**Kick-off: tethered underwater rescue vehicle with gripper**

Fire brigades and police dive teams lose time, and risk divers, searching murky water for people, weapons and equipment. They want a small remotely operated vehicle that searches by sonar and camera, takes hold of what it finds and brings it up. We plan 50 a year.

**Use**
- Depth 100 m, IP68, in fresh and sea water, often silty.
- Lifts 3 kg (weight in water) in the gripper. Grips round objects up to 65 mm with 100 N at mid-jaw, and keeps hold without power.
- Holds position in a 0.5 m/s current from any side.
- Camera looks 40° up and down. Sonar sees all round.
- Without a load, it floats up if power fails.
- One hour's search per battery. The battery is changed on a boat, in gloves, without tools.

**Size**
- At most 650 x 400 x 380 mm and 16 kg, so that one person can carry it and it fits the teams' lockers.

**Must fit**
- The teams' reels: 150 m of 6 mm tether with two signal wires and no power, ending in a four-pole wet-mate plug for an M10 bulkhead socket. The tether may pull with 200 N.
- Their chargers, for 14.8 V lithium packs. Peak draw 890 W.
- Their scanning sonar: 77 mm across, 80 mm high, four M3 threads on a 36 mm square in its foot.

**Cost**
- Build cost of 6,000 euros without sonar, reel and console. Tooling has to pay for itself at our volume.

**Means**
- We have a general prototype and small-series workshop. Regular suppliers cover castings, mouldings, composites, rubber, sheet metal, machining, printing, extrusions, coatings, electronics and marine components.

**Design reasoning**

## What the water asks for

At 100 m the pressure is 1 MPa. In a 0.5 m/s current the vehicle's side, about 0.115 m², drags with 0.5 x 1000 x 0.5² x 1.2 x 0.115 = 17 N. The tether matters more. If the vehicle carries half of 100 m broadside, that adds 0.5 x 1000 x 0.5² x 1.2 x 0.006 x 50 = 45 N. I need 62 N in any level direction, and 30 N upward for the load.

## Thrusters: six small ones

| Choice | Option | Result |
|---|---|---|
| Level thrust | two ahead, one sideways | 32 N sideways, under 62 N: out |
| | **four at 45°** | 4 x 32 x cos 45° = 90 N ahead or sideways |
| Lift | a longer hull | a 110 mm tube nets 5.9 kg per metre; 4.1 kg more takes 0.7 m: too long |
| | **foam float** | 1.3 kg of foam at 240 kg/m³ nets 4.1 kg |
| Battery | in the hull | electronics opened at every change; pack 122 mm higher |
| | **own pod below** | one cap to open, weight low |
| Gripper | straight, ahead of the pod | about 685 mm overall: too long |
| | **beside the pod, yawed 22°** | 572 mm overall |
| Body | moulded shell | large tool for 50 a year |
| | **flat plates, open frame** | no tool |

Each motor peaks at 0.45 N m and 3,000 rpm, or 141 W. An ideal open propeller of 76 mm with a 36 mm hub would make 52 N from that. I count on about 60%, 32 N, to be tested. Ahead or sideways, two of the four level thrusters run in reverse. If those give only 70%, 77 N remain ahead or sideways. On the diagonal just one pair pushes, with 32 + 22 = 54 N, short of the 62 N. For long runs the motors' rated 0.3 N m gives two thirds of all this.

Two vertical thrusters stand in wells through the float and give 64 N. Four thrusters at 14 A take 56 A, and lamps, sonar and electronics about 4 A. The controller therefore holds the pack to 60 A (888 W at the nominal 14.8 V) and to 890 W, as 60 A from a full pack at 16.8 V would be 1,008 W. All six never run at full power together.

The motors are bought stator and magnet kits that run flooded, so there is no shaft seal to wear in silt. The 5 mm shaft runs in two plastic bushes in a turned post. With the outlet's grille off, a propeller comes off with two screws on the vehicle.

Both ends of every duct have a grille, as divers and casualties are in the water too: in an open duct the blades turn 14 mm behind the lip. The inlet's two rings are printed onto the motor base's arms; the outlet's grille is a printed piece on four screws. The widest slots are 7.6 mm, and the blades lie 20 mm behind their outer faces, as ISO 13857 asks for slots of 6 to 8 mm. The bars fill about 18% of the passage at each end. All thrusts given here are without that loss, which has to be measured.

## Frame and float

Two 10 mm side plates carry a 12 mm bottom plate and four deck panels. The panels are one piece, turned over to suit each corner, and two milled cradles join them under the hull. HDPE neither corrodes nor adds weight in water.

One float covers the deck. The dome lies in its end notch, 3 mm behind the float's bow face. Pack, pod and four steel ballast blocks (0.24 kg each) sit low, so the vehicle rights itself. Putting the pack in the hull would cost 1.04 x 122 / 14 = 9 mm of an estimated 36 mm between the centres of buoyancy and gravity.

## Two dry housings

The hull is a 110 x 4 mm aluminium tube. As a long tube it buckles at 2 x 69,000 / 0.91 x (4/106)³ = 8 MPa, eight times the pressure. Each cap has two O-rings on a 30 mm spigot. The pod, 82 x 4 mm, is stiffer still.

The pod's rear cap is locked by a nylon cord in matching grooves. You open the relief valve's vent, draw the cord out, pull the cap by its lip, and the plug parts with it. The valve opens by itself at 1 bar, which puts at most 0.1 x π/4 x 76.6² = 460 N on the cord.

The camera tilts about the dome's centre, 45° each way. The dome ring stands only 5 mm ahead of that centre. Camera and carrier weigh roughly 20 g at 30 mm, or 6 N mm, against the servo's 180 N mm stall.

## Gripper

A straight gripper would run into the pod. Yawed 22°, its axis is 63 mm off the centre line at the pod's front face, where 41 + 18 = 59 mm clears it at any height. The axis crosses the centre line 32 mm ahead of the pivots, so the work is held in the middle.

A gear motor turns an M8 screw at 0.5 N m, which pulls the rod with about 700 N to close the jaws. Each jaw gets half of that on an 18 mm lever: 350 x 18 / 45 = 140 N at mid-jaw, before friction in slots and seals. The screw locks itself, so the grip needs no power.

At the current limit a well-greased screw gives 1.3 kN. The bearing stands 3.4 kN along its axis. The rod is weakest at its 4 mm thick end, where the cross pin's hole leaves 11 mm²: 1,300 / 11 = 118 MPa, against a yield of about 200 MPa for soft 316. The pins are worse off: the 4 mm cross pin is bent with 1,300 x (4 + 2 x 3.8) / 8 / 6.28 = 300 MPa, and the nut's 2.5 mm pin sheared with 1,300 / (2 x 4.91) = 132 MPa, where soft 316 yields in shear at about 120 MPa. Before release both need a high-strength stainless steel, or the motor a lower current limit.

## Materials and processes

| Pieces | Material | Process |
|---|---|---|
| Side, bottom and deck plates | HDPE | routed |
| Float | polyurethane foam | milled, sealed, painted |
| Tubes, caps, dome flange and ring, gripper body | 6061 | turned, milled, mostly hard anodised |
| Cradles, saddles, clamps, tray arms, jaws | 6061 | milled |
| Bearing posts, rotor bases | 6061 | turned, anodised |
| Straps, tether bail, pin keeper | 316 | laser cut, bent where needed |
| Shafts, collars, lead screw, push rod | 316 | turned, running faces of shaft and rod ground |
| Lead nut | phosphor bronze | turned |
| Ballast | 316 | sawn, tapped |
| Sonar bracket, tray | 5052 | laser cut, bracket bent |
| Ducts | polycarbonate | injection moulded |
| Propellers, motor bases, outlet grilles, nose cones, camera and battery carriers | PA12 | powder printed |
| Pack cushion | foam | cut from sheet |
| Boards | FR4 | etched, placed |

Of the plastic pieces needed 300 times a year, the duct is the largest, and it alone gets a mould. It needs draft, an even wall and one slide for its mounting pad. The printed pieces need no tool, and right- and left-handed propellers cost the same.

Bought are the motor kits, gear motor, servo, camera, lamps, dome, pack, cable glands, seals and sonar.

## Cables

The rear cap has fourteen M10 ports and two M14 ports for the 10 mm² battery leads. Cables are tied to the hull, side plates and bail, clear of the propellers. The tether's bridle is shackled to a 4 mm stainless bail, which spares the socket. If the full 200 N does reach the socket, the bail's 30 mm tab sees 200 x 18 / 80 = 45 MPa.

## Assembly and service

1. Ballast, gripper and pod go on the bottom plate.
2. The cradles join the deck panels, and the level thrusters hang below them.
3. One side plate goes onto the bottom plate, then the deck, then the other side plate. Each already carries its lamp and vertical thruster.
4. The wired hull is strapped down.
5. Float, bail and sonar go on, the cables are tied, and the vehicle is trimmed in a tank.

To open the hull, the cable ties on the sonar's lead, the bail and the hull are cut, sonar, bail and float come off and the straps are released.

## Check against the brief

| Target | Verdict |
|---|---|
| 650 x 400 x 380 mm | met: 572 x 346 x 332, jaws open, without the tether's plug |
| 16 kg | met by estimate: 14 kg |
| 100 m, IP68 | tubes have the margin above, foam crushes at about 4 MPa; sealing to be tested |
| Fresh and sea water, silt | 316, anodised aluminium and plastics; wear of wet bushes to be tested |
| 3 kg lift | to be tested; see below |
| 65 mm grip | met: hooks close behind 76 mm |
| 100 N at mid-jaw | 140 N before friction; to be tested |
| Hold without power | met: the screw's lead angle is atan(1.25 / (π x 7.19)) = 3.2°, its friction angle at least 5° even well greased |
| 0.5 m/s current | missed with 50 m of tether broadside: 54 N at peak on the diagonal, and at most 51 N from any side at rated torque, against 62 N, and the grilles' loss still comes off |
| Camera 40° | met: 45° |
| Sonar all round | met: its transducer starts 297 mm up, and the float ends at 248 mm |
| Floats up unloaded | trimmed 3 N light in fresh water; to be tested |
| One hour | 14 Ah x 14.8 V = 207 Wh; at 80% that allows 166 W on average; to be tested |
| Battery change without tools | met by cord and lip; gloves to be tried |
| Tether, 200 N | met for a pull astern: 45 MPa in the tab, where 316 yields at about 200 MPa; upward pull to be tested |
| Reels' plug, two signal wires | four-pole M10 socket and two-wire modem are fitted; the link over 150 m is to be tested |
| 14.8 V, 890 W | met: the controller limits volts times amps to 890 W, which is 53 A from a full pack at 16.8 V, and the current to 60 A; the pack has its own keyed socket, so the teams must tell us their chargers' plug for an adapter lead |
| Sonar foot | met: four M3 screws on a 36 mm square |
| 50 a year, 6,000 euros | not costed; flat plates, one small mould, printed shapes and motor kits are meant to serve it. Quotes are needed before release, also for the mould against printing 300 ducts a year |

Weak spots, all still open:
- Nothing drives pitch. Three kilograms 270 mm ahead of the middle make 8 N m, so the vehicle hangs about 45° nose down. The vertical thrusters then still lift 64 x cos 45° = 45 N at peak, and 30 N at rated torque, both before the grilles' loss. With the 3 N of buoyancy, rated torque can spare a tenth: 30 x 0.9 + 3 = 30 N. We have to ask the teams whether they can work with a nose-down lift; if not, a third vertical thruster at the bow must drive pitch.
- If power fails with a load in the locked jaws, the crew must haul it up by the tether. If the buyer doesn't agree to that, the vehicle needs a lifting bag that fills without power.
- At rated torque the level thrusters hold 36 to 51 N before the grilles' loss, so in a 0.5 m/s current the crew must keep to at most 20 m of tether broadside: (36 - 17) / 0.9 = 21 m, and 1.1 m less for every newton that the grilles cost. Before release the level thrusters need larger motors and propellers, so that each diagonal pair, with one in reverse and grilles on, is measured to hold 62 N at rated torque, against 36 N now without the grilles' loss; that may cost width, weight and running time.
- The thrust that the grilles cost has to be measured before release, for the 3 kg lift as well. If it is more than the tenth above, the vertical thrusters need larger motors and propellers too. The vehicle is armed only in the water.

The larger level thrusters aren't in the model yet: it still has the small ones.

design.py (build123d, millimetres) builds the pieces and their assembly, and ends with product, the parts list, where each made piece names the folder of its shop programs. Its other words: bodies: what moves as one, the first standing still; joins: how the copies of a body hold; joints: a tree, each at 0 in the pose drawn; stops: copies that meet at the end of a range; loops: pins that close a linkage; couples: gears, screws, belts and cables; cables: drawn only; order: each copy with the way it comes from, and how far; show: about six seconds of the product at work; along: threaded on before the wire is fixed; yearly: how many are made in a year; spec: the ratings, loads, sizes and flows of such a product; drives: what moves each axis; tools: tool points with their payload; balances: it walks, flies, swims or balances. Part 1 of 4:

FILE: design.py
"""Underwater search and rescue vehicle: six thrusters, tilting camera, scanning sonar and a two-jaw claw.

The bow points to -y, port is +x.
"""

import math

from build123d import *


# ---------------------------------------------------------------- standard sizes
CLEARANCE = {2: 2.4, 3: 3.4, 4: 4.5, 5: 5.5, 6: 6.6}  # ISO 273, medium
PITCH = {2: 0.4, 2.5: 0.45, 3: 0.5, 4: 0.7, 5: 0.8, 6: 1, 8: 1.25, 10: 1.5}  # ISO 261, coarse
TAP_DRILL = {3: 2.5, 4: 3.3, 5: 4.2, 8: 6.8, 10: 8.5}
PILOT = {2.2: 1.7, 2.9: 2.3}  # thread-forming screws in nylon
SUNK_HEAD_D, SINK_D, TUBE_SINK_D = 6.72, 6.8, 7.2  # ISO 10642 M3, and its countersink in a plate and in a tube
LEAD_IN = 0.5
E_CLIPS = {3.2: (7.3, 0.6, 2.7)}  # DIN 6799 by groove: outside, thickness, mouth
CLIP_PLAY = 0.05
USB_SHELL, USB_GRIP = (12, 4.5, 12), (16, 8, 28)  # USB type A: width, height, length
RJ45_NOSE, RJ45_GRIP = (11.7, 6.6, 14), (12.5, 8, 16)  # IEC 60603-7
PLUG_CATCH = (5, 0.4, 2)  # width, height and length of a socket's spring catch, and of the RJ45 latch

# ---------------------------------------------------------------- frame
SIDE_X, SIDE_T = 159, 10  # inner face and thickness of a side plate
SIDE_HALF = [(182, 0), (159, 60), (196, 128), (215, 150), (217, 190), (180, 248), (95, 248), (35, 205)]  # (y, z)
SIDE_R, WAIST_R, FOOT_R = 25, 60, 5
WASH_WINDOW, WINDOW_R = [(26, 45), (130, 45), (130, 75), (165, 140), (26, 140)], 12
PLATE_T = 12
FLOOR_Z, DECK_Z = 4, 153  # undersides of the bottom plate and the deck panels
FLOOR_TOP, FLOAT_Z = FLOOR_Z + PLATE_T, DECK_Z + PLATE_T
FLOOR_Y, RECESS_Y, RECESS_X = 128, 114, (28, 50)
FLOOR_WINDOW_X, FLOOR_WINDOW = 106, (74, 80)  # under the vertical thrusters
DECK_Y, DECK_R = (50, 207), 18
DECK_SCREW_Y, FLOOR_SCREW_Y = (80, 185), (55, 112)
INSERT_D, INSERT_L, INSERT_HOLE = 6, 10, 13  # heat-set insert M5
TIES = [(113, 248), (-80, 45), (80, 45)]  # (y, z) of the edges that cable ties go round
TIE_SPAN, TIE_HOLE, TIE_W, TIE_T = 16, 6, 3.6, 1.2
TIE_SEAT = math.sqrt(TIE_HOLE**2 - TIE_W**2) / 2  # from a hole's centre to the band that is drawn tight in it
POST_TIES = (0.2, 0.95)  # the lamps' and the claw's cables climb the stern post, beside the duct, and are tied at these shares of its edge
LIGHT_LEAD_D = 4.5  # of lamps, claw, sonar and the pod's probe
CLIP_RUN, CLIP_PILOT = 24, 3  # a stern thruster's cable runs so far under its deck panel to a clip; hole for the clip's screw
CLIP_W, CLIP_T, CLIP_BEND, CLIP_HOLE, CLIP_SCREW_X, CLIP_END = 10, 1.2, 1, 4.4, 11, 16  # nylon P-clip 6
HULL_TIE_Y, HULL_TIE_ANGLES = 126, (-56, -49)  # holds the bow and the vertical thrusters' cables against the hull

# ---------------------------------------------------------------- float
FLOAT_W, FLOAT_L, FLOAT_H = 312, 410, 83
FLOAT_TOP = FLOAT_Z + FLOAT_H
BEVEL_H, BEVEL_SIDE, BEVEL_END, FLOAT_R, RIM_R = 36, 18, 23, 8, 2
NOTCH_X, NOTCH_Y, PRONG_R = 63, 154, 18
NOTCH_R = 6.5  # inside corners of the end notches
WELL_X, WELL_R, WELL_MOUTH, WELL_LIP_R = 108, 51, 60, 3
TUNNEL_R = 58
CABLE_WAY_L, CABLE_WAY_H, CABLE_WAY_R = 100, 51, 11  # between the wells, the same fore and aft, so that the float fits either way round
FLOAT_SCREW, BUSH_D, BUSH_L = (90, 190), 12, 20  # bonded inserts M6
WASHER, PAD_WASHER = (18, 6.4, 1.6), (9, 3.2, 0.8)  # ISO 7093, M6 and M3
HEAD_ROOM, HEAD_ROOM_D = 4, 38  # over the screw heads on the deck

# ---------------------------------------------------------------- hull; its own z points to the bow
HULL_Z, HULL_D, HULL_L, TUBE_WALL = 183, 110, 280, 4
SEAT_WALL = 3.5  # left of a tube's wall where it is bored for a cap
PLUG_L, PLUG_PLAY, PLUG_SCREW_Z = 30, 0.1, 5  # spigot of every cap: its nose is in the seat, and centres it, before an O-ring reaches a screw hole
MOUTH_L, MOUTH_STEP, HOLE_BREAK = 9, 0.8, 0.3  # a tube's mouth clears the O-rings by 0.3 a side, and its holes are chamfered inside too
SEAL_CORD, SEAL_DEPTH, SEAL_W, SEAL_Z = 2.5, 2, 3.4, (14, 19.5)
HULL_SEAL_BORE, POD_SEAL_BORE = 96, 69  # as sold: stretched 3% onto their grooves' roots, they hug them
PLUG_SCREW_ANGLES, PLUG_TAP, PLUG_DRILL = (45, 135, 225, 315), 6.4, 7.6
PRY_SLOT_D, PRY_SLOT_W = 20, 2  # two in the shoulder of every screwed cap, where a screwdriver starts it off its O-rings
FLANGE_T, FLANGE_BORE, CAP_RECESS = 12, 80, 84
FLANGE_CONE = (4, 8)  # width and length of the funnel that finds the camera bracket's ring
DOME_R, DOME_WALL, DOME_BRIM_D, DOME_BRIM_T = 44, 4, 97, 6
DOME_SEALS, FACE_CORD, FACE_W, FACE_DEPTH = (42.5, 46), 1.5, 2.1, 1.15
RING_T, RING_SCREW_R, RING_SCREWS, RING_TAP, RING_DRILL = 11, 51.5, 6, 6.5, 8.5
PORT_RINGS = [(35.5, -34, 31, ["starboard bow", "starboard stern", "starboard lamp", "claw", "vent", "sonar", "port lamp", "port stern", "port bow"]),
              (16, -90, 72, ["pod", "starboard vertical", "depth", "tether", "port vertical"])]  # radius, first angle, step, what passes
PORT_THREAD, PORT_L, PORT_COLLAR, PORT_H, PORT_BORE = 10, 10, 3, 20, 6.4  # cable penetrator M10 x 1.5
HEAVY_THREAD, HEAVY_PITCH, HEAVY_H, HEAVY_BORE = 14, 1.5, 22, 9  # cable penetrator M14 x 1.5, for a battery lead
HEAVY_LEAD_D, HEAVY_X, HEAVY_Y = 8.5, 12, -32  # one core of 10 mm2 in a polyurethane sheath, and its ports
CRADLE_Y, CRADLE_X, CRADLE_ARM, CRADLE_KNEE, CRADLE_KEEL = 66, 112, 14, 75, (48, 68)
CRADLE_SCREW_X, CABLE_HOLE, CABLE_SINK_D = (88, 104), 9, 10.5
CABLE_LANES = [(42, -55), (54, -46)]  # through the cradles, for a bow and a vertical thruster's cable; chamfered on both faces and tumbled smooth
STRAP_T, STRAP_W, STRAP_R, STRAP_FOOT, STRAP_SCREW, STRAP_GAP = 1.5, 16, 2, 15, 9, 0.5
STRAP_TAP, STRAP_DRILL = 11, 13.5
STRAP_NOTCH = (14, 28)  # in a deck panel

# ---------------------------------------------------------------- inside the hull
CAP_FACE = PLUG_L - HULL_L / 2
TRAY_T, TRAY_W, TRAY_REAR, TRAY_FRONT, TRAY_SCREW_Z = 2, 99, -92, 107, (-84, -64)
TRAY_ARM_X, TRAY_ARM_T, TRAY_ARM_H, TRAY_ARM_END, TRAY_ARM_R = 44, 8, 6, -58, 1.5
TRAY_FOOT_T, TRAY_FOOT_H, TRAY_FOOT_PITCH, TRAY_GUSSET, TRAY_TAP, TRAY_DRILL = 6, 31, 25, (10, 7), 7.5, 9.5
LEAD_NOTCH_Z, LEAD_NOTCH = -40, (16, 28)
STANDOFF_D, STANDOFF_L, BOARD_T, BOARD_R, BOARD_HOLE = 4.2, 8, 1.6, 3, 3.2
POWER_SIZE, POWER_Z = (76, 150), 12
POWER_HOLES = [(x, y) for x in (-33, 33) for y in (-70, 0, 70)]
ESC_SIZE, ESC_AT = (17, 30, 5), [(x, y) for y in (-17, 16, 49) for x in (-16, 16)]
BATTERY_PADS, RIBBON_PLUG, AUX_PLUG = [(-8, -66), (8, -66)], (32, LEAD_NOTCH_Z - POWER_Z), (-32, LEAD_NOTCH_Z - POWER_Z)
ESC_LANES = [(21, 28), (29, 30), (23, 37)]  # of the cables to each pair of controllers: beside and below the hull's axis
BATTERY_HOLE, BATTERY_PIN_PITCH, ESC_HOLE, ESC_PINS = 1.8, 4, 2, [(-4.5, 11), (4.5, 11)]
TERMINAL_SIZE, TERMINAL_ENTRY = (31, 16, 22), 9
LEAK_PLUGS = {"hull": (22, -62), "pod": (22, -70)}
PROBE_SIZE, PROBE_Y = (6, 6, 4), -46.5  # the probe sits at the bottom of the hull, where water gathers
CONTROL_SIZE, CONTROL_Z = (76, 84), -48
CONTROL_HOLES = [(x, y) for x in (-33, 33) for y in (-37, 37)]
CONTROL_PLUGS = {"ribbon": (-32, 8), "aux": (32, 8), "port lamp": (-22, -36), "sonar": (-11.25, -37.5), "depth": (-2, -25),
                 "claw": (11, -36), "starboard lamp": (22, -36), "servo": (19, 36), "computer": (-14, 36), "compass": (-32, 25.5)}
SERVO_PLUG_PITCH = 2  # JST PH
COMPUTER_Z, COMPUTER_PITCH, COMPUTER_SIZE, MODEM_SIZE, COMPUTER_HOLE, STACK_H = 56, (49, 58), (56, 85), (56, 65), 2.75, 15
SOCKET_PITCH, SOCKET_SIZE, SOCKET_FACE, SOCKET_AXIS = 18, (15, 18, 14), -51, 9  # USB, Ethernet, USB
MODEM_PLUGS, MODEM_PLUG_SIZE, MODEM_FACE = (-13, 0), (12, 9, 9), -30.5  # line terminal and Ethernet plug
TILT_Z = HULL_L / 2 + FLANGE_T + DOME_BRIM_T
BRACKET_RING_Z, BRACKET_RING_L, BRACKET_WALL, BRACKET_PLAY = -36, 8, 4, 0.4
BRACKET_FOOT, FOOT_SCREW, SPINE_T, SPINE_H, SPINE_NOSE = (40, 8, 28), (12, -58), 3, 19, 12
COMPASS_SIZE, COMPASS_HOLES, COMPASS_SOCKET = (20, 18), [(-7, 4), (7, 4)], (8, 5, 4)
COMPASS_Y, COMPASS_Z, COMPASS_SHELF_T = 37, -53, 5  # high in the bow, 170 from the battery's terminal, where 60 A add less than 5 microtesla
SERVO_CASE, SERVO_DOWN, SERVO_AXIS, SERVO_EARS, SERVO_HOLES = (22.8, 12.2, 22.7), 15.9, 6.1, (32.3, 2.5), (-19.2, 8.6)
HORN_TOP, HORN_D, HORN_T, HORN_PITCH = 15, 18, 2.5, 13
WEB_Z, WEB_T, WEB_SIZE, CAMERA_BOSS_D, CAMERA_BOSS_H, CAMERA_LEAD = 15.5, 2.5, 34, 5.5, 2.5, (-9, 0)
CAMERA_SIZE, CAMERA_PITCH, LENS_D, LENS_L = 32, 28, 14, 14
CAMERA_Z = WEB_Z + WEB_T + CAMERA_BOSS_H

# ---------------------------------------------------------------- battery pod
POD_Y, POD_Z, POD_D, POD_L, POD_CAP_T, POD_RECESS = 24, 61, 82, 226, 10, 56
HATCH_LIP = 5  # the rear cap stands out all round, for the fingers
CORD_D, CORD_Z, CORD_W, CORD_DEPTHS = 2, 5, 2.2, (1, 1.2)  # the rear cap's locking cord, and its grooves in tube and cap
CORD_WRAP, CORD_SLOT_W, CORD_TAIL, CORD_TAB = 330, 2.5, 24, (12, 8)  # it is pushed in at a tangent, through a slot in the top of the tube
POD_HEAVY_Y, POD_PORTS = 9, {"switch": (18, -11), "relief": (-18, -11), "probe": (0, -19)}
PACK_D, PACK_L, PACK_STEP, PACK_GAP, CUSHION_T = 71.6, 140, (66, 4), 15.5, 5
FUSE_HOUSING, KEYWAY_DEPTH = (44, 16, 10), 3  # the pack's own fuse lies beside its socket, under the pack's end cover
RAIL_ARC, RAIL_BOND, RAIL_RAMP, RAIL_END_GAP = 100, 0.05, 4, 1
KEY_W, KEY_H, KEY_POINT, KEY_PLAY, KEY_FLARE = 4, 2.5, 2, 0.4, (3, 4)  # the rail's key; width a side and length of the holder's lead-in for it
HOLDER_D, HOLDER_T, HOLDER_PLAY, HOLDER_WELL_D, HOLDER_SCREW_R, HOLDER_ANGLES = 73, 7, 0.5, 6.2, 32, (90, 225, 315)
HOLDER_NOTCH, POD_PROBE_Y = (12, -14), -32.5  # width and upper end of the way for gas and for the probe's wires
BATTERY_NOSE, BATTERY_KEY, BATTERY_FLANGE, BATTERY_SCREW_X, BATTERY_SOCKET = (34, 10, 10), 3, (58, 14, 3), 25.5, (40, 14, 12)
BATTERY_LEAD_IN = 1  # on the plug's nose and in the socket's mouth
SADDLE_Y, SADDLE_W, SADDLE_H, SADDLE_X = (-15, 95), 120, 22, 38

# ---------------------------------------------------------------- thruster; its own z points to the nose
DUCT_R, THROAT_R, DUCT_L, DUCT_WALL, BELL_R, DUCT_TAIL = 47, 39, 44, 4, 20, (40, 42.5)
DRAFT, SEAT_DRAFT = 1, 0.6
GATE_W, GATE_H, GATE_R = 3, 2, DUCT_R + 0.3  # a flat on the lip, opposite the mounting pad, on which the gate is cut off flush
PAD_X, PAD_PITCH, PAD_BOSS_D, PAD_RIB, PAD_INSERT_D, PAD_INSERT_L = SIDE_X - WELL_X, 19, 8, 2.4, 4, 5
VERTICAL_Z = 198
VECTOR_AT, VECTOR_ANGLE = (104, 135), 45
HUB_R, HUB_Z, NOSE_L, NOSE_SCREW_R = 18, (-5, 4), 27, 12.5
THROAT_Z = -40
ARM_T, ARM_ANGLES, SHOE_R, SHOE_W, SHOE_Z, SHOE_PLAY = 3.5, (45, 135, 225, 315), (35, 43.5), 7, (-10, -2), 0.15
LUG_W, LUG_L = 11, 10  # behind each shoe
# Grilles: slots of up to 8 keep their outer faces 20 from the blades (ISO 13857); the slots beside hub, bell and spinner narrow to 6.
BAR_W, INLET_BARS, INLET_BARS_Z, OUTLET_BARS, OUTLET_DEPTH = 2, (25, 34.6), (-5, 6.5), (22, 31.5), 7  # bars: radii of the rings
GRILLE_SCREW_R, GRILLE_BOSS_R, GRILLE_BOSS_L, GRILLE_PILOT = 43.3, 3.2, 33, (2.5, 12)  # pilot: width and depth, for a thread-forming screw in polycarbonate
POST_D, POST_END, POST_FLAT, POST_FLANGE, STATOR_SHOULDER_D = 11, -27, 5, (18, 2), 15
BOND_PLAY, HUB_PLAY = 0.04, 0.2  # on the diameter: of the stator's and the magnet ring's bonded seats, and of the post in the hub
PLAIN_BUSH = (5, 7, 5, 11, 1)  # bore, outside, length, flange, flange thickness
# The air gap of 0.5 loses 0.2 at worst: two bonded seats 0.02 each, shaft in its bushes 0.05, their walls 0.03, run-out of post, shaft and rotor base 0.08.
STATOR_D, STATOR_Z, MAGNET_BORE, MAGNETS = 26, (-24, -8), 27, 12
ROTOR_D, ROTOR_BORE, ROTOR_Z = 32, 30, (-31, -6)
ROTOR_FLANGE, ROTOR_SPIGOT, PROP_SCREW_R, END_PLAY = 3, 2.8, 9, 0.2
SHAFT_D, SHAFT_L, SHAFT_PLAY, SHAFT_FLAT, SHAFT_CLIP, SHAFT_TAIL = 5, 48, 0.08, (2, 5), 3.2, 2
SHAFT_SEAT_D, SHAFT_PRESS = 4, 0.025  # the rotor base is pressed on, up to a shoulder
COLLAR_D, COLLAR_L, COLLAR_ROOM = 12, 6, 1.5
PROP_R, PROP_PITCH, PROP_Z, PROP_WALL, BLADES = 38, 85, -22, 2.5, 3
SPINNER_L, SPINNER_TIP_R, SPINNER_BOW_R, SPINNER_WELL_D, DRAIN_D = 16, 7, 24, 6.6, 3
BLADE_ROWS = [(13, 22, 3), (22, 30, 2.4), (31, 31, 1.9), (39, 22, 1.5)]  # radius, chord, thickness
LEAD_D, LEAD_BEND, LEAD_W = 6, 18.5, 6.6  # the motor's cable, its bend in the hub, and the width of its way
LEAD_R, LEAD_Z = (POST_D + LEAD_D) / 2, HUB_Z[0] + LEAD_BEND  # it rises along the post, 2 inside the magnets
LEAD_BITE, LEAD_JAW = 0.6, (38, 56)  # the nose cone's jaw presses it onto the hub's bed, between these angles of the bend

# ---------------------------------------------------------------- claw; its own z points to the tips, from the jaws' pivots
CLAW_AT, CLAW_YAW, CLAW_CLAMP_Z = (-12, -226), 22, (-132, -182)
CLAW_D, CLAW_BORE, CLAW_L, CLAW_MOUTH = 33, 27, 185, -31
CLAW_THREAD, FINE_PITCH, CLAW_THREAD_L, RELIEF_W, CLAW_SEAT_D, CLAW_PLUG_L = 30, 1, 9, 2.5, 27.6, 25
SMALL_CORD, SMALL_DEPTH, SMALL_W, CLAW_SEAL_Z, CLAW_CAP_BORE = 1.5, 1.2, 2.1, (15.5, 20.5), 16
HEAD_MOUTH_STEP = 0.6  # the tube's front mouth is wider than its seat
SEAT_DEPTHS = 94, CLAW_PLUG_L + 1  # of the tube: in front it is bored on past the motor mount
HEAD_SCREW_ANGLES, HEAD_TAP, HEAD_DRILL = (200, 270, 340), 5, 6.2  # they lock the head in its tube, from below
CAP_FLATS, MOUNT_FLATS, FLATS_L = 30, 24, 7  # for a spanner
NECK_Z, TUBE_EDGE = -24, 0.3
BULB = [(24.5, -8), (26, -2), (22.5, 6.5), (8, 13)]  # (r, z): end of the flare, widest place, brow, nose
HEAD_T, HEAD_FLAT_Z, FORK_W, FORK_Z = 23, -20, 14.2, -14
KEEPER_T, KEEPER_W, KEEPER_L = 2, 11, 22  # under the head
HEAD_END, CARTRIDGE_D, MOUNT_THREAD, MOUNT_THREAD_L = -95, 26.6, 24, 9
NUT_ROOM_D, RACE_RELIEF_D, RACE_RELIEF_L, ROD_BORE, ROD_SINK_D = 14, 18, 5, 8.4, 9.2
WIPER_D, WIPER_L, WIPER_Z, GUIDE_BUSH_D, GUIDE_BUSH_L = 14, 4, -16, 12, 8
WIPER_PRESS, WIPER_LIP, GUIDE_BUSH_PRESS = 0.1, 0.3, 0.05  # interference of its case, of its lip on the rod, and of the bush
BEARING, LOCK_NUT = (8, 22, 11), (13, 4)  # double-row angular-contact bearing 30/8; thin nut M8: flats, height
CHAMBER_D, CHAMBER_L, MOUNT_WALL, MOTOR_PILOT, MOTOR_SCREW_R, KEY_HOLE = 19.5, 14, 3, 10, 7.5, 4
MOTOR_D, MOTOR_L, MOTOR_SHAFT_D, MOTOR_SHAFT_L, MOTOR_FLAT = 24, 62, 4, 14.5, 1.5
SCREW_D, SCREW_L, SCREW_THREAD_L, SCREW_HUB_D, SCREW_HUB_L, SCREW_SET_Z, SOCKET_L = 8, 38, 27, 11, 10, -6, 8.5
SCREW_RELIEF_D = 6.2
NUT_D, NUT_L, NUT_TAP, NUT_DRILL = 12, 36, 23, 25.5
ROD_D, ROD_PLAY, ROD_L, STUD_D, STUD_L, STUD_PIN, PIN_PRESS = 8, 0.12, 48, 6, 9, 2.5, 0.02
TONGUE_D, ROD_CONE_Z = 7.2, -9.5  # the tongue passes the seals without cutting them
TONGUE_T, TONGUE_Z, PIN_D, PIN_L, PIN_Z, PIN_PLAY, SLOT_PLAY, OVERTRAVEL = 4, (-8, 4.5), 4, 18, -3, 0.05, 0.1, 0.5
PIVOT_X, PIVOT_D, JAW_T, JAW_HUB_R, LEVER_R, LEVER_T = 18, 5, 12, 7.5, 5.5, 3.8
PIVOT_L, PIVOT_HEAD, PIVOT_THREAD = HEAD_T + KEEPER_T, (9, 2.5), (4, 7)  # a low-head shoulder screw 5 x 25
JAW_BACK, JAW_HOOK, JAW_FACE = [(14.5, 38), (0, 75)], [(-10, 75), (-10, 73)], [(-3.5, 68), (-3, 45), (-13, 15)]
JAW_SLOT, JAW_SLOT_W, HOOK_R = [(1, 16), (5.5, 35), (4.5, 53)], 6, 2.5
TEETH_AT, TOOTH_R, TOOTH_DEPTH = (0.12, 0.24, 0.36, 0.48, 0.6), 2.5, 0.8
SERRATIONS, SERRATION_PITCH, SERRATION_W, SERRATION_DEPTH = 3, 3.2, 2, 1  # across the teeth, to bite along a pipe
SERRATION_D, SERRATION_SPAN = 16, (0.14, 0.68)  # their run-out, and their ends along the face
JAW_SHUT, JAW_OPEN = -6.25, 30.25
LEVER_ANGLE = math.degrees(math.atan2(-PIN_Z, PIVOT_X))
ROD_SHUT, ROD_OPEN = (PIVOT_X * math.tan(math.radians(a - LEVER_ANGLE)) - PIN_Z for a in (JAW_SHUT, JAW_OPEN))
NUT_ROOM_Z = PIN_Z + ROD_OPEN - ROD_L  # the nut's stop, which the driver stays 0.5 short of; the jaws' tips end the closing

# ---------------------------------------------------------------- clamps, lamps, sonar, tether, ballast
CLAMP_H, CLAMP_T, CLAMP_R, CLAMP_PLAY, CLAMP_LUG, CLAMP_SLIT, PINCH_X, CLAMP_PITCH = 25, 12, 20, 0.1, (31, 8), 3, 25, 30
CLAMP_TAP, CLAMP_DRILL, PINCH_TAP, PINCH_DRILL = 11.3, 13, 18, 20.5
LAMP_Y, LAMP_Z, LAMP_L, LAMP_CLAMP_Y, BEZEL_D, BEZEL_L, LAMP_LENS_D = -188, 28, 46, -152, 35, 8, 28
SONAR_AT, SONAR_D, SONAR_BASE_D, SONAR_BASE_H, SONAR_H, SONAR_PITCH = (109, -129), 77, 72, 37, 80, 36
SONAR_GLAND_ANGLE, SONAR_GLAND_Z, SONAR_GLAND_R = 72, 9, 47
SHELF_T, SHELF_R, SHELF_W, SHELF_DROP, SHELF_SCREW, SHELF_SET = 4, 4, 54, 26, (14, -16), 2
CLINCH_HOLE = 6.4
BAIL_T, BAIL_R, BAIL_W, BAIL_KNEE, BAIL_TAB, BRIDLE_HOLE = 4, 4, 18, (48, 229), (30, 30), 8
BAIL_TAB_Y, SOCKET_Z, SOCKET_THREAD, SOCKET_HOLE = 248, 18, 10, 10.5
ARM_TIE_AT, LEAD_TIE_Y, LOOP_Y = 33, 209, 232  # ties on the bail's arms and on its tongue; the battery leads' loop ends under its bar
BAIL_TONGUE_W, BAIL_HEAD, BAIL_HEAD_Y = 2 * HEAVY_LEAD_D + LIGHT_LEAD_D, (27, 4), 204.5  # the tongue's head keeps the tie on
BALLAST_SIZE, BALLAST_PITCH = (50, 30, 20), 35
BALLAST_AT = [(-100, 59), (-100, 95), (100, -73), (100, -109)]  # trims the vehicle level and 3 N light in fresh water

ON_FLOOR = (Align.CENTER, Align.CENTER, Align.MIN)
HANGING = (Align.CENTER, Align.CENTER, Align.MAX)
QUADRANTS = [(1, -1), (-1, -1), (1, 1), (-1, 1)]  # port bow, starboard bow, port stern, starboard stern


# ================================================================ helpers
def polar(radius, angle):
    return radius * math.cos(math.radians(angle)), radius * math.sin(math.radians(angle))


def square(pitch):
    return [(sx * pitch / 2, sy * pitch / 2) for sx, sy in QUADRANTS]


def facing(at, z, x=None):
    """A place whose z axis, the way a screw's head looks, is z."""
    return Plane(origin=at, z_dir=z, x_dir=x).location


def radial(radius, angle, z):
    return facing((*polar(radius, angle), z), (*polar(1, angle), 0), (0, 0, 1))


def corners(sketch, points):
    return [min(sketch.vertices(), key=lambda v: math.dist((v.X, v.Y), p)) for p in points]


def half_section(outline):
    """The (r, z) outline of a round piece; a point (r, z, radius) is reached by an arc, which turns left if radius is negative."""
    with BuildSketch(Plane.XZ) as section:
        with BuildLine():
            for a, b in zip(outline, outline[1:] + outline[:1]):
                RadiusArc(a[:2], b[:2], b[2]) if len(b) == 3 else Line(a[:2], b[:2])
        make_face()
    return section.sketch


def grooves(root_d, width, places):
    """Sections of ring grooves that are open outward."""
    with BuildSketch(Plane.XZ) as section:
        with Locations([(root_d / 2, z) for z in places]):
            Rectangle(4, width, align=(Align.MIN, Align.CENTER))
    return section.sketch


def clip_groove(clip, start):
    """Middle and width of the groove of an E-clip that lies on a face at start."""
    width = E_CLIPS[clip][1] + CLIP_PLAY
    return start + width / 2, width


def angle_section(plane, a, b, t, r):
    """Sheet of thickness t, bent square: the outer corner is the origin, the legs reach to x = a and y = b."""
    tx, ty = math.copysign(t, a), math.copysign(t, b)
    with BuildSketch(plane) as section:
        Polygon((0, 0), (a, 0), (a, ty), (tx, ty), (tx, b), (0, b), align=None)
        fillet(corners(section, [(0, 0)]), r + t)
        fillet(corners(section, [(tx, ty)]), r)
    return section.sketch


def tapped(d, thread, drilled):
    """A tapped blind hole below z = 0: the thread at its major diameter, the tap drill and its point."""
    r = TAP_DRILL[d] / 2
    with BuildPart() as hole:
        revolve(half_section([(0, 1), (d / 2, 1), (d / 2, -thread), (r, -thread), (r, -drilled), (0, -drilled - 0.6 * r)]), Axis.Z)
    return hole.part


def clamp_screws(place):
    return [place * facing((x, -CLAMP_H, 0), (0, -1, 0)) for x in (-CLAMP_PITCH / 2, CLAMP_PITCH / 2)]


def head_screws(r):
    return [radial(r, a, CLAW_MOUTH - PLUG_SCREW_Z) for a in HEAD_SCREW_ANGLES]


def arm_screws():
    return [radial(DUCT_R, a, sum(SHOE_Z) / 2) for a in ARM_ANGLES]


def thread(male, d, start, end, pitch=None):
    return {"male": male, "d": d, "pitch": pitch or PITCH[d], "from": list(start), "to": list(end)}


# ================================================================ places that pieces share
HULL = facing((0, 0, HULL_Z), (0, -1, 0), (1, 0, 0))
POD = facing((0, POD_Y, POD_Z), (0, -1, 0), (1, 0, 0))
CLAW = facing((*CLAW_AT, FLOOR_TOP + CLAMP_H), (*polar(1, CLAW_YAW - 90), 0), (*polar(1, CLAW_YAW), 0))
CLAW_CLAMPS = [CLAW * Pos(0, 0, z) * Rot(0, 180, 0) for z in CLAW_CLAMP_Z]
HULL_PORTS = {name: polar(r, first + step * k) for r, first, step, ring in PORT_RINGS for k, name in enumerate(ring)}
HULL_HEAVY_PORTS, POD_HEAVY_PORTS = ([(s * HEAVY_X, y) for s in (1, -1)] for y in (HEAVY_Y, POD_HEAVY_Y))  # plus, minus
TRAY_FOOT_SCREWS = [(sx * TRAY_ARM_X, sy * TRAY_FOOT_PITCH / 2) for sx, sy in QUADRANTS]
TRAY_SCREWS = [(s * TRAY_ARM_X, z) for s in (1, -1) for z in TRAY_SCREW_Z]
HOLDER_SCREWS = [polar(HOLDER_SCREW_R, a) for a in HOLDER_ANGLES]
BATTERY_PINS = [(x + dx, y + dy) for x, y in BATTERY_PADS for dx, dy in square(BATTERY_PIN_PITCH)]
VECTOR_HOLES = [(VECTOR_AT[0] + x, VECTOR_AT[1] + y) for x, y in (polar(PAD_PITCH / 2**0.5, VECTOR_ANGLE + a) for a in ARM_ANGLES)]
SIDE_SCREWS = [(s * y, z + PLATE_T / 2) for z, ys in ((FLOOR_Z, FLOOR_SCREW_Y), (DECK_Z, DECK_SCREW_Y)) for y in ys for s in (-1, 1)]
VERTICAL_HOLES = [(y, VERTICAL_Z - DUCT_L / 2 + z) for y, z in square(PAD_PITCH)]
PAD_HOLES = [facing((PAD_X, y, z - DUCT_L / 2), (1, 0, 0)) for y, z in square(PAD_PITCH)]
GRILLE_SCREWS = [polar(GRILLE_SCREW_R, a) for a in ARM_ANGLES]
LAMP_HOLES = [(LAMP_CLAMP_Y, LAMP_Z + s * CLAMP_PITCH / 2) for s in (-1, 1)]
SHELF_HOLES = [(SONAR_AT[1] + s * SHELF_SCREW[0], FLOAT_TOP + SHELF_SCREW[1]) for s in (-1, 1)]
SADDLE_HOLES = [(s * SADDLE_X, y) for y in SADDLE_Y for s in (-1, 1)]
BALLAST_HOLES = [(x + s * BALLAST_PITCH / 2, y) for x, y in BALLAST_AT for s in (-1, 1)]
CLAW_HOLES = [tuple(p.position)[:2] for clamp in CLAW_CLAMPS for p in clamp_screws(clamp)]
COMPUTER_HOLES = [(sx * COMPUTER_PITCH[0] / 2, sy * COMPUTER_PITCH[1] / 2) for sx, sy in QUADRANTS]
UPPER_STANDOFFS = [(x, CONTROL_Z + z) for x, z in CONTROL_HOLES]
COMPUTER_STANDOFFS = [(x, COMPUTER_Z + z) for x, z in COMPUTER_HOLES]
LOWER_STANDOFFS = [(x, POWER_Z + z) for x, z in POWER_HOLES]
FOOT_SCREWS = [(s * FOOT_SCREW[0], TILT_Z + FOOT_SCREW[1]) for s in (-1, 1)]
POST_FOOT, POST_HEAD = (Vector(corner) for corner in SIDE_HALF[1:3])
POST_WAY = (POST_HEAD - POST_FOOT).normalized()
POST_TIE_AT = [POST_FOOT * (1 - t) + POST_HEAD * t for t in POST_TIES]
TIE_HOLES = [(y, z - TIE_SPAN) for y, z in TIES] + [(at.X - TIE_SPAN * POST_WAY.Y, at.Y + TIE_SPAN * POST_WAY.X) for at in POST_TIE_AT]
CLIP_ANGLE = 90 + VECTOR_ANGLE
CLIP_AT = tuple(Vector(VECTOR_AT) + Vector(polar(DUCT_L / 2 + LEAD_Z + CLIP_RUN, CLIP_ANGLE)))[:2]
CLIP_SCREW = tuple(Vector(CLIP_AT) + Vector(polar(CLIP_SCREW_X, CLIP_ANGLE - 90)))[:2]
HULL_TIE_LANES = [polar((HULL_D + LEAD_D) / 2, a) for a in HULL_TIE_ANGLES]
HULL_STRAP_LEG = HULL_Z - DECK_Z - STRAP_GAP
POD_STRAP_LEG = POD_Z - FLOOR_TOP - SADDLE_H - STRAP_GAP


# ================================================================ frame and float
def make_side_plate():
    """x is the vehicle's y, y its z. Port and starboard are the same piece."""
    outline = SIDE_HALF + [(-y, z) for y, z in reversed(SIDE_HALF)]
    with BuildPart() as plate:
        with BuildSketch() as face:
            Polygon(*outline, align=None)
            fillet(corners(face, [(y, z) for y, z in outline if z > 0 and abs(y) > FLOOR_Y]), SIDE_R)
            fillet(corners(face, [(y, z) for y, z in outline if abs(y) < FLOOR_Y]), WAIST_R)
            fillet(corners(face, [p for p in outline if p[1] == 0]), FOOT_R)
        extrude(amount=SIDE_T)
        with BuildSketch() as windows:
            Polygon(*WASH_WINDOW, align=None)
            fillet(windows.vertices(), WINDOW_R)
            mirror(about=Plane.YZ)
        extrude(amount=SIDE_T, dir=(0, 0, 1), mode=Mode.SUBTRACT)
        with BuildSketch():  # the sonar's shelf is set down on the float before it is screwed tight
            with Locations(SHELF_HOLES):
                SlotCenterToCenter(SHELF_SET, CLEARANCE[5], rotation=90)
        extrude(amount=SIDE_T, mode=Mode.SUBTRACT)
        with Locations(SIDE_SCREWS + LAMP_HOLES):
            Hole(CLEARANCE[5] / 2)
        with Locations(VERTICAL_HOLES):
            Hole(CLEARANCE[3] / 2)
        with Locations(TIE_HOLES):
            Hole(TIE_HOLE / 2)
    return plate.part


def make_deck_panel():
    """Drawn for the port stern; turned over, it serves all four corners. z = 0 is its middle plane."""
    with BuildPart() as panel:
        with BuildSketch() as face:
            with Locations((NOTCH_X, DECK_Y[0])):
                Rectangle(SIDE_X - NOTCH_X, DECK_Y[1] - DECK_Y[0], align=Align.MIN)
            fillet(corners(face, [(NOTCH_X, DECK_Y[1])]), DECK_R)
            with Locations((NOTCH_X, DECK_Y[0])):
                RectangleRounded(2 * STRAP_NOTCH[0], 2 * STRAP_NOTCH[1], FOOT_R, mode=Mode.SUBTRACT)
        extrude(amount=PLATE_T / 2, both=True)
        with Locations([(x, CRADLE_Y) for x in CRADLE_SCREW_X]):
            Hole(CLEARANCE[5] / 2)
        with Locations(VECTOR_HOLES):
            Hole(CLEARANCE[3] / 2)
        with Locations(FLOAT_SCREW):
            Hole(CLEARANCE[6] / 2)
        with Locations(CLIP_SCREW):
            Hole(CLIP_PILOT / 2)
        with Locations([facing((SIDE_X, y, 0), (1, 0, 0)) for y in DECK_SCREW_Y]):
            Hole(INSERT_D / 2, INSERT_HOLE)
    return panel.part


def make_bottom_plate():
    recess = [(-RECESS_X[1], -FLOOR_Y), (-RECESS_X[0], -RECESS_Y), (RECESS_X[0], -RECESS_Y), (RECESS_X[1], -FLOOR_Y)]
    with BuildPart() as plate:
        with BuildSketch() as face:
            Polygon((-SIDE_X, -FLOOR_Y), *recess, (SIDE_X, -FLOOR_Y), (SIDE_X, FLOOR_Y), (-SIDE_X, FLOOR_Y), align=None)
            fillet(corners(face, recess), WINDOW_R)
            with GridLocations(2 * FLOOR_WINDOW_X, 1, 2, 1):
                RectangleRounded(*FLOOR_WINDOW, WINDOW_R, mode=Mode.SUBTRACT)
        extrude(amount=PLATE_T)
        with Locations(SADDLE_HOLES + BALLAST_HOLES + CLAW_HOLES):
            Hole(CLEARANCE[5] / 2)
        with Locations([facing((sx * SIDE_X, sy * y, PLATE_T / 2), (sx, 0, 0)) for sx, sy in QUADRANTS for y in FLOOR_SCREW_Y]):
            Hole(INSERT_D / 2, INSERT_HOLE)
    return plate.part


def float_plan():
    """The float from above: an end notch for the dome and one for the cables, and a well for each vertical thruster."""
    mouth_x = WELL_X + math.sqrt(WELL_R**2 - (WELL_MOUTH / 2) ** 2)
    with BuildSketch() as plan:
        RectangleRounded(FLOAT_W + 20, FLOAT_L + 20, FLOAT_R)
        with GridLocations(1, 2 * FLOAT_L, 1, 2):
            RectangleRounded(2 * NOTCH_X, 2 * (FLOAT_L - NOTCH_Y), NOTCH_R, mode=Mode.SUBTRACT)
        with GridLocations(2 * WELL_X, 1, 2, 1):
            Circle(WELL_R, mode=Mode.SUBTRACT)
        with GridLocations(FLOAT_W, 1, 2, 1):
            Rectangle(FLOAT_W - 2 * WELL_X, WELL_MOUTH, mode=Mode.SUBTRACT)
        RectangleRounded(FLOAT_W, FLOAT_L, FLOAT_R, mode=Mode.INTERSECT)
        fillet(corners(plan, [(sx * NOTCH_X, sy * FLOAT_L / 2) for sx, sy in QUADRANTS]), PRONG_R)
        fillet(corners(plan, [(sx * x, sy * WELL_MOUTH / 2) for sx, sy in QUADRANTS for x in (mouth_x, FLOAT_W / 2)]), WELL_LIP_R)
    return plan.sketch


def make_float_skin():
    """The float's outer shape, standing on z = 0."""
    knee = FLOAT_H - BEVEL_H
    with BuildPart() as roof:
        for z in (0, FLOAT_H):
            grow = (knee - z) / BEVEL_H
            with BuildSketch(Plane.XY.offset(z)):
                Rectangle(FLOAT_W + 2 * BEVEL_SIDE * grow, FLOAT_L + 2 * BEVEL_END * grow)
        loft(ruled=True)
        fillet(roof.edges().filter_by(lambda e: e.center().Z > 1), FLOAT_R)
        extrude(float_plan(), FLOAT_H + 1, mode=Mode.INTERSECT)
        walls = roof.faces().filter_by(lambda f: abs(f.normal_at().Z) < 1e-3)
        slopes = roof.faces().filter_by(lambda f: f.normal_at().Z > 1e-3)
        fillet([e for e in walls.edges() if e in slopes.edges()], RIM_R)
    return roof.part


def make_float():
    with BuildPart() as block:
        add(make_float_skin())
        with BuildSketch(Plane.XZ):  # tunnel for the hull
            with Locations((0, HULL_Z - FLOAT_Z - TUNNEL_R)):
                SlotCenterToCenter(2 * TUNNEL_R, 2 * TUNNEL_R, rotation=90)
        extrude(amount=NOTCH_Y + NOTCH_R + 1, both=True, mode=Mode.SUBTRACT)
        with BuildSketch():  # way for the vertical thrusters' cables
            RectangleRounded(2 * NOTCH_X, CABLE_WAY_L, CABLE_WAY_R)
        extrude(amount=CABLE_WAY_H, mode=Mode.SUBTRACT)
        with BuildSketch():
            with GridLocations(2 * VECTOR_AT[0], 2 * VECTOR_AT[1], 2, 2):
                Circle(HEAD_ROOM_D / 2)
            with GridLocations(sum(CRADLE_SCREW_X), 2 * CRADLE_Y, 2, 2):
                SlotCenterToCenter(CRADLE_SCREW_X[1] - CRADLE_SCREW_X[0], BUSH_D + 2)
        extrude(amount=HEAD_ROOM, mode=Mode.SUBTRACT)
        with GridLocations(2 * FLOAT_SCREW[0], 2 * FLOAT_SCREW[1], 2, 2):
            Cylinder(BUSH_D / 2 + 0.1, BUSH_L, align=ON_FLOOR, mode=Mode.SUBTRACT)
    return block.part


def make_hull_cradle():
    """Joins a port and a starboard deck panel; the origin is on the hull's axis."""
    top = DECK_Z - HULL_Z
    half = [(CRADLE_KEEL[0], -CRADLE_KEEL[1]), (CRADLE_KNEE, top - CRADLE_ARM), (CRADLE_X, top - CRADLE_ARM), (CRADLE_X, top)]
    outline = half + [(-x, y) for x, y in reversed(half)]
    with BuildPart() as cradle:
        with BuildSketch() as face:
            Polygon(*outline, align=None)
            fillet(corners(face, [p for p in outline if abs(p[0]) < CRADLE_X]), WINDOW_R)
            Circle(HULL_D / 2, mode=Mode.SUBTRACT)
        extrude(amount=PLATE_T / 2, both=True)
        with Locations([facing((sx * x, y, sz * PLATE_T / 2), (0, 0, sz)) for sx, sz in QUADRANTS for x, y in CABLE_LANES]):
            CounterSinkHole(CABLE_HOLE / 2, CABLE_SINK_D / 2, PLATE_T, 90)
        with Locations([facing((s * x, top, 0), (0, 1, 0)) for s in (-1, 1) for x in CRADLE_SCREW_X]):
            Hole(5 / 2)
        with Locations([facing((s * (HULL_D / 2 + STRAP_SCREW), top, 0), (0, 1, 0)) for s in (-1, 1)]):
            add(tapped(4, STRAP_TAP, STRAP_DRILL), mode=Mode.SUBTRACT)
    return cradle.part


def strap(d, leg):
    """A band over a tube of diameter d, whose feet lie leg below the tube's axis."""
    r = d / 2
    with BuildPart() as band:
        with BuildSketch() as section:
            with Locations((0, -d)):
                SlotCenterToCenter(2 * d, d + 2 * STRAP_T, rotation=90)
            with Locations((0, -leg)):
                Rectangle(d + 2 * STRAP_FOOT, STRAP_T, align=(Align.CENTER, Align.MIN))
                Rectangle(2 * d, 4 * d, align=(Align.CENTER, Align.MAX), mode=Mode.SUBTRACT)
            with Locations((0, -d)):
                SlotCenterToCenter(2 * d, d, rotation=90, mode=Mode.SUBTRACT)
            fillet(corners(section, [(s * r, -leg) for s in (-1, 1)]), STRAP_R + STRAP_T)
            fillet(corners(section, [(s * (r + STRAP_T), STRAP_T - leg) for s in (-1, 1)]), STRAP_R)
        extrude(amount=STRAP_W / 2, both=True)
        with Locations([facing((s * (r + STRAP_SCREW), -leg, 0), (0, 1, 0)) for s in (-1, 1)]):
            Hole(CLEARANCE[4] / 2, 2 * STRAP_T)
    return band.part


def make_hull_strap():
    return strap(HULL_D, HULL_STRAP_LEG)


def make_pod_strap():
    return strap(POD_D, POD_STRAP_LEG)


def make_pod_saddle():
    with BuildPart() as saddle:
        with BuildSketch():
            with Locations((0, FLOOR_TOP - POD_Z)):
                Rectangle(SADDLE_W, SADDLE_H, align=(Align.CENTER, Align.MIN))
            Circle(POD_D / 2, mode=Mode.SUBTRACT)
        extrude(amount=PLATE_T / 2, both=True)
        with Locations([facing((s * SADDLE_X, FLOOR_TOP - POD_Z, 0), (0, -1, 0)) for s in (-1, 1)]):
            add(tapped(5, CLAMP_TAP, CLAMP_DRILL), mode=Mode.SUBTRACT)
        with Locations([facing((s * (POD_D / 2 + STRAP_SCREW), FLOOR_TOP + SADDLE_H - POD_Z, 0), (0, 1, 0)) for s in (-1, 1)]):
            add(tapped(4, STRAP_TAP, STRAP_DRILL), mode=Mode.SUBTRACT)
    return saddle.part


def make_tube_clamp():
    """A slit collar with a foot, for the claw and the lamps."""
    reach, top = CLAMP_LUG
    with BuildPart() as clamp:
        with BuildSketch() as face:
            Circle(CLAMP_R)
            Polygon((-CLAMP_R, -CLAMP_H), (reach, -CLAMP_H), (reach, top), (0, top), (0, 0), (-CLAMP_R, 0), align=None)
            fillet(corners(face, [(CLAMP_R, top)]), 3)
            Circle((CLAW_D + CLAMP_PLAY) / 2, mode=Mode.SUBTRACT)
            Rectangle(2 * reach, CLAMP_SLIT, align=(Align.MIN, Align.CENTER), mode=Mode.SUBTRACT)
        extrude(amount=CLAMP_T / 2, both=True)
        with Locations(clamp_screws(Location())):
            add(tapped(5, CLAMP_TAP, CLAMP_DRILL), mode=Mode.SUBTRACT)
        with Locations(facing((PINCH_X, top, 0), (0, 1, 0))):
            add(tapped(4, PINCH_TAP, PINCH_DRILL), mode=Mode.SUBTRACT)
            Hole(CLEARANCE[4] / 2, top)
    return clamp.part


def make_sonar_bracket():
    """A shelf on the float that hangs from the port side plate; the origin is under the sonar's axis."""
    reach = SIDE_X - SONAR_AT[0]
    with BuildPart() as shelf:
        extrude(angle_section(Plane.XZ.shift_origin((reach, 0, SHELF_T)), -reach, -SHELF_DROP - SHELF_T, SHELF_T, SHELF_R), SHELF_W / 2, both=True)
        Cylinder(SONAR_BASE_D / 2, SHELF_T, align=ON_FLOOR)
        with Locations([facing((x, y, 0), (0, 0, -1)) for x, y in square(SONAR_PITCH)]):
            CounterSinkHole(CLEARANCE[3] / 2, SINK_D / 2, SHELF_T, 90)
        with Locations([facing((reach, s * SHELF_SCREW[0], SHELF_SCREW[1]), (1, 0, 0)) for s in (-1, 1)]):
            Hole(CLINCH_HOLE / 2, SHELF_T)
    return shelf.part


def bail_plan():
    path = [FLOAT_SCREW, BAIL_KNEE, (-BAIL_KNEE[0], BAIL_KNEE[1]), (-FLOAT_SCREW[0], FLOAT_SCREW[1])]
    with BuildSketch() as plan:
        for a, b in zip(path, path[1:]):
            SlotCenterPoint(((a[0] + b[0]) / 2, (a[1] + b[1]) / 2), b, BAIL_W)
        with Locations((0, BAIL_HEAD_Y)):
            Rectangle(BAIL_TONGUE_W, BAIL_KNEE[1] - BAIL_HEAD_Y, align=(Align.CENTER, Align.MIN))
            SlotOverall(*BAIL_HEAD)
        with Locations(path[0], path[-1]):
            Circle(CLEARANCE[6] / 2, mode=Mode.SUBTRACT)
        with Locations(path[1:-1]):
            Circle(BRIDLE_HOLE / 2, mode=Mode.SUBTRACT)
    return plan.sketch


def make_tether_bail():
    """Carries the tether's pull into both rear deck panels, and guards the cable loops. The tether's bridle is shackled to the knees, which spares the socket."""
    with BuildPart() as bail:
        extrude(bail_plan(), BAIL_T)
        extrude(angle_section(Plane.YZ.shift_origin((0, BAIL_TAB_Y, 0)), BAIL_KNEE[1] - BAIL_TAB_Y, BAIL_TAB[1], BAIL_T, BAIL_R), BAIL_TAB[0] / 2, both=True)
        with Locations(facing((0, BAIL_TAB_Y, SOCKET_Z), (0, 1, 0))):
            Hole(SOCKET_HOLE / 2, BAIL_T)
    return bail.part


def make_ballast():
    with BuildPart() as block:
        Box(*BALLAST_SIZE, align=ON_FLOOR)
        with Locations([facing((s * BALLAST_PITCH / 2, 0, 0), (0, 0, -1)) for s in (-1, 1)]):
            add(tapped(5, CLAMP_TAP, CLAMP_DRILL), mode=Mode.SUBTRACT)
    return block.part


# ================================================================ hull and battery pod
def seat_outline(d):
    """A tube's mouth, from its end face at z = 0 inward: the cap's pilot, lead-in for the O-rings, then the bored seat."""
    r = d / 2 - SEAT_WALL
    mouth = r + MOUTH_STEP
    return [(mouth + 0.3, 0), (mouth, -0.8), (mouth, -MOUTH_L), (r, -MOUTH_L - 2), (r, -PLUG_L - 1), (d / 2 - TUBE_WALL, -PLUG_L - 2)]


def mouth_r(d):
    return d / 2 - SEAT_WALL + MOUTH_STEP


def tube_screws(r, length, ends):
    return [radial(r, a, s * (length / 2 - PLUG_SCREW_Z)) for s in ends for a in PLUG_SCREW_ANGLES]


def housing_tube(d, length, screwed_ends):
    mouth = [(r, z + length / 2) for r, z in seat_outline(d)]
    with BuildPart() as tube:
        revolve(half_section([(d / 2, length / 2), *mouth, *((r, -z) for r, z in reversed(mouth)), (d / 2, -length / 2)]), Axis.Z)
        with Locations(tube_screws(d / 2, length, screwed_ends)):
            CounterSinkHole(CLEARANCE[3] / 2, TUBE_SINK_D / 2, TUBE_WALL, 90)
        with Locations([place * Rot(180, 0, 0) for place in tube_screws(mouth_r(d), length, screwed_ends)]):
            CounterSinkHole(CLEARANCE[3] / 2, CLEARANCE[3] / 2 + HOLE_BREAK, 1, 90)
    return tube.part


def plug_outline(d, t, lip=0):
    """A cap from its spigot's tip to its outer face; z = 0 is the shoulder that meets the tube."""
    r, rim = d / 2 - SEAT_WALL - PLUG_PLAY / 2, d / 2 + lip
    shoulder = [(rim - LEAD_IN, 0), (rim, LEAD_IN)] if lip else [(rim, 0)]
    return [(r - LEAD_IN, -PLUG_L), (r, 1.5 - PLUG_L), (r, -MOUTH_L), (r + MOUTH_STEP, MOUTH_STEP - MOUTH_L), (r + MOUTH_STEP, 0),
            *shoulder, (rim, t - LEAD_IN), (rim - LEAD_IN, t)]


def seal_root(d):
    return d - 2 * SEAT_WALL - 2 * SEAL_DEPTH


def plug_screws(d):
    return [radial(mouth_r(d), a, -PLUG_SCREW_Z) for a in PLUG_SCREW_ANGLES]


def pry_slots(d):
    """The centres of the two slots, which end just outside the cap's pilot."""
    return [(s * (mouth_r(d) + PRY_SLOT_D / 2), 0) for s in (1, -1)]

def turned_plug(d, t, recess, depth, lip=0):
    """A cap with two O-ring grooves, hollowed from the inside."""
    with BuildPart() as cap:
        revolve(half_section([(0, -PLUG_L), *plug_outline(d, t, lip), (0, t)]), Axis.Z)
        revolve(grooves(seal_root(d), SEAL_W, [-z for z in SEAL_Z]), Axis.Z, mode=Mode.SUBTRACT)
        with Locations((0, 0, -PLUG_L)):
            Cylinder(recess / 2, depth, align=ON_FLOOR, mode=Mode.SUBTRACT)
    return cap.part


def plug(d, t, recess, depth):
    """A cap that stays shut in use: four radial screws and two pry slots."""
    with BuildPart() as cap:
        add(turned_plug(d, t, recess, depth))
        with Locations(plug_screws(d)):
            add(tapped(3, PLUG_TAP, PLUG_DRILL), mode=Mode.SUBTRACT)
        with Locations(pry_slots(d)):
            Cylinder(PRY_SLOT_D / 2, PRY_SLOT_W, align=ON_FLOOR, mode=Mode.SUBTRACT)
    return cap.part


def make_hull_tube():
    return housing_tube(HULL_D, HULL_L, (1, -1))


def make_dome_flange():
    with BuildPart() as flange:
        add(plug(HULL_D, FLANGE_T, FLANGE_BORE, PLUG_L + FLANGE_T))
        with Locations((0, 0, -PLUG_L)):
            Cone(FLANGE_BORE / 2 + FLANGE_CONE[0], FLANGE_BORE / 2, FLANGE_CONE[1], align=ON_FLOOR, mode=Mode.SUBTRACT)
        with BuildSketch(Plane.XY.offset(FLANGE_T)):
            for r in sorted(DOME_SEALS, reverse=True):
                Circle(r + FACE_W / 2)
                Circle(r - FACE_W / 2, mode=Mode.SUBTRACT)
        extrude(amount=-FACE_DEPTH, mode=Mode.SUBTRACT)
        with Locations((0, 0, FLANGE_T)), PolarLocations(RING_SCREW_R, RING_SCREWS, 30):
            add(tapped(3, RING_TAP, RING_DRILL), mode=Mode.SUBTRACT)
    return flange.part


def ring_bore():
    brim, bore = DOME_BRIM_D / 2 + 0.2, DOME_R + 0.4
    return [(brim + 0.3, 0), (brim, 0.3), (brim, DOME_BRIM_T), (bore, DOME_BRIM_T), (bore, RING_T)]


def make_dome_ring():
    with BuildPart() as ring:
        revolve(half_section([(HULL_D / 2, 0), *ring_bore(), (HULL_D / 2 - LEAD_IN, RING_T), (HULL_D / 2, RING_T - LEAD_IN)]), Axis.Z)
        with PolarLocations(RING_SCREW_R, RING_SCREWS, 30):
            Hole(CLEARANCE[3] / 2)
    return ring.part


def on_spigot(places):
    """Screws that go into the end face of a cap's spigot."""
    return [facing((x, y, -PLUG_L), (0, 0, -1)) for x, y in places]


def ported_cap(blank, ports, heavy_ports, screws):
    with BuildPart() as cap:
        add(blank)
        with Locations(list(ports.values())):
            Hole(PORT_THREAD / 2)
        with Locations(heavy_ports):
            Hole(HEAVY_THREAD / 2)
        with Locations(on_spigot(screws)):
            add(tapped(3, TRAY_TAP, TRAY_DRILL), mode=Mode.SUBTRACT)
    return cap.part


def make_rear_cap():
    return ported_cap(plug(HULL_D, FLANGE_T, CAP_RECESS, PLUG_L), HULL_PORTS, HULL_HEAVY_PORTS, TRAY_FOOT_SCREWS)


CORD_R = mouth_r(POD_D)
CORD_GROOVE_D, CORD_ROOT_D = 2 * (CORD_R + CORD_DEPTHS[0]), 2 * (CORD_R - CORD_DEPTHS[1])


def make_pod_tube():
    """The front cap is screwed in; the rear cap is locked by a cord, half in the tube's groove and half in its own."""
    with BuildPart() as tube:
        add(housing_tube(POD_D, POD_L, (1,)))
        with Locations((0, 0, CORD_Z - POD_L / 2)):
            Cylinder(CORD_GROOVE_D / 2, CORD_W, mode=Mode.SUBTRACT)
        with BuildSketch(Plane.XZ.offset(-CORD_ROOT_D / 2)):
            with Locations((-CORD_TAIL / 2, CORD_Z - POD_L / 2)):
                SlotCenterToCenter(CORD_TAIL, CORD_SLOT_W)
        extrude(amount=-TUBE_WALL - 1, mode=Mode.SUBTRACT)
    return tube.part


def make_pod_front_cap():
    return plug(POD_D, POD_CAP_T, POD_RECESS, PLUG_L)


def make_pod_rear_cap():
    """The battery's hatch, which opens without a tool. The relief valve's 1 bar put 460 N on the cord: 2 MPa on the grooves' flanks."""
    with BuildPart() as cap:
        add(ported_cap(turned_plug(POD_D, POD_CAP_T, POD_RECESS, PLUG_L, HATCH_LIP), POD_PORTS, POD_HEAVY_PORTS, HOLDER_SCREWS))
        revolve(grooves(CORD_ROOT_D, CORD_W, [-CORD_Z]), Axis.Z, mode=Mode.SUBTRACT)
    return cap.part


def make_pack_cushion():
    with BuildPart() as cushion:
        Cylinder(PACK_D / 2, CUSHION_T, align=ON_FLOOR)
        Hole(POD_RECESS / 2)
    return cushion.part


PACK_SHOULDER = HOLDER_T + PACK_GAP + PACK_STEP[1]  # from the rear cap's spigot


def make_pack_rail():
    """Bonded into the bottom of the pod's tube; z = 0 is the rear cap's spigot. Its bed carries the pack on the tube's axis.
    Its key clocks the pack, and then the plug holder, which meets it 9 before the plug meets the socket."""
    r, bed = POD_D / 2 - TUBE_WALL - RAIL_BOND, PACK_D / 2
    point, start, end = HOLDER_T + RAIL_END_GAP, PACK_SHOULDER + RAIL_END_GAP, HOLDER_T + PACK_GAP + PACK_L - CUSHION_T / 2
    half = [(KEY_W / 4, point), (KEY_W / 2, point + KEY_POINT), (KEY_W / 2, end)]
    with BuildPart() as rail:
        with BuildSketch(Plane.XZ.offset(bed - KEY_H)):
            Polygon(*half, *((-x, z) for x, z in reversed(half)), align=None)
        extrude(amount=2 * KEY_H)
        section = half_section([(r + 1, start), (r + 1, end), (bed, end), (bed, start + RAIL_RAMP), (r - 0.8, start)])
        revolve(section.rotate(Axis.Z, -90 - RAIL_ARC / 2), Axis.Z, RAIL_ARC)
        Cylinder(r, end + 1, align=ON_FLOOR, mode=Mode.INTERSECT)
    return rail.part


def make_plug_holder():
    """Stands on the pod's rear cap and carries the battery plug. Its skirt shrouds the plug and bears the pack's shoulder;
    unless its slot finds the rail's key, the skirt stops the cap with the plug still clear of the socket."""
    r, step, top = HOLDER_D / 2, (PACK_STEP[0] + HOLDER_PLAY) / 2, PACK_SHOULDER
    slot = (KEY_W + KEY_PLAY) / 2
    half = [(slot, HOLDER_T), (slot, top - KEY_FLARE[1]), (slot + KEY_FLARE[0], top)]
    with BuildPart() as holder:
        revolve(half_section([(step, HOLDER_T), (r, HOLDER_T), (r, top - 1), (r - 1, top), (step + LEAD_IN, top), (step, top - LEAD_IN)]), Axis.Z)
        with BuildSketch(Plane.XZ):
            Polygon(*half, *((-x, z) for x, z in reversed(half)), align=None)
        extrude(amount=HOLDER_D, mode=Mode.SUBTRACT)
        with Locations([(x, y, HOLDER_T) for x, y in HOLDER_SCREWS]):
            Cylinder(HOLDER_WELL_D / 2, top, align=ON_FLOOR, mode=Mode.SUBTRACT)
        with BuildSketch():
            Circle(r)
            with Locations((0, POD_HEAVY_Y)):
                Rectangle(BATTERY_NOSE[0] + HOLDER_PLAY, BATTERY_NOSE[1] + HOLDER_PLAY, mode=Mode.SUBTRACT)
                with GridLocations(2 * BATTERY_SCREW_X, 1, 2, 1):
                    Circle(PILOT[2.9] / 2, mode=Mode.SUBTRACT)
            with Locations((0, HOLDER_NOTCH[1])):
                RectangleRounded(HOLDER_NOTCH[0], r, 2, align=(Align.CENTER, Align.MAX), mode=Mode.SUBTRACT)
            with Locations(HOLDER_SCREWS):
                Circle(CLEARANCE[3] / 2, mode=Mode.SUBTRACT)
        extrude(amount=HOLDER_T)
    return holder.part
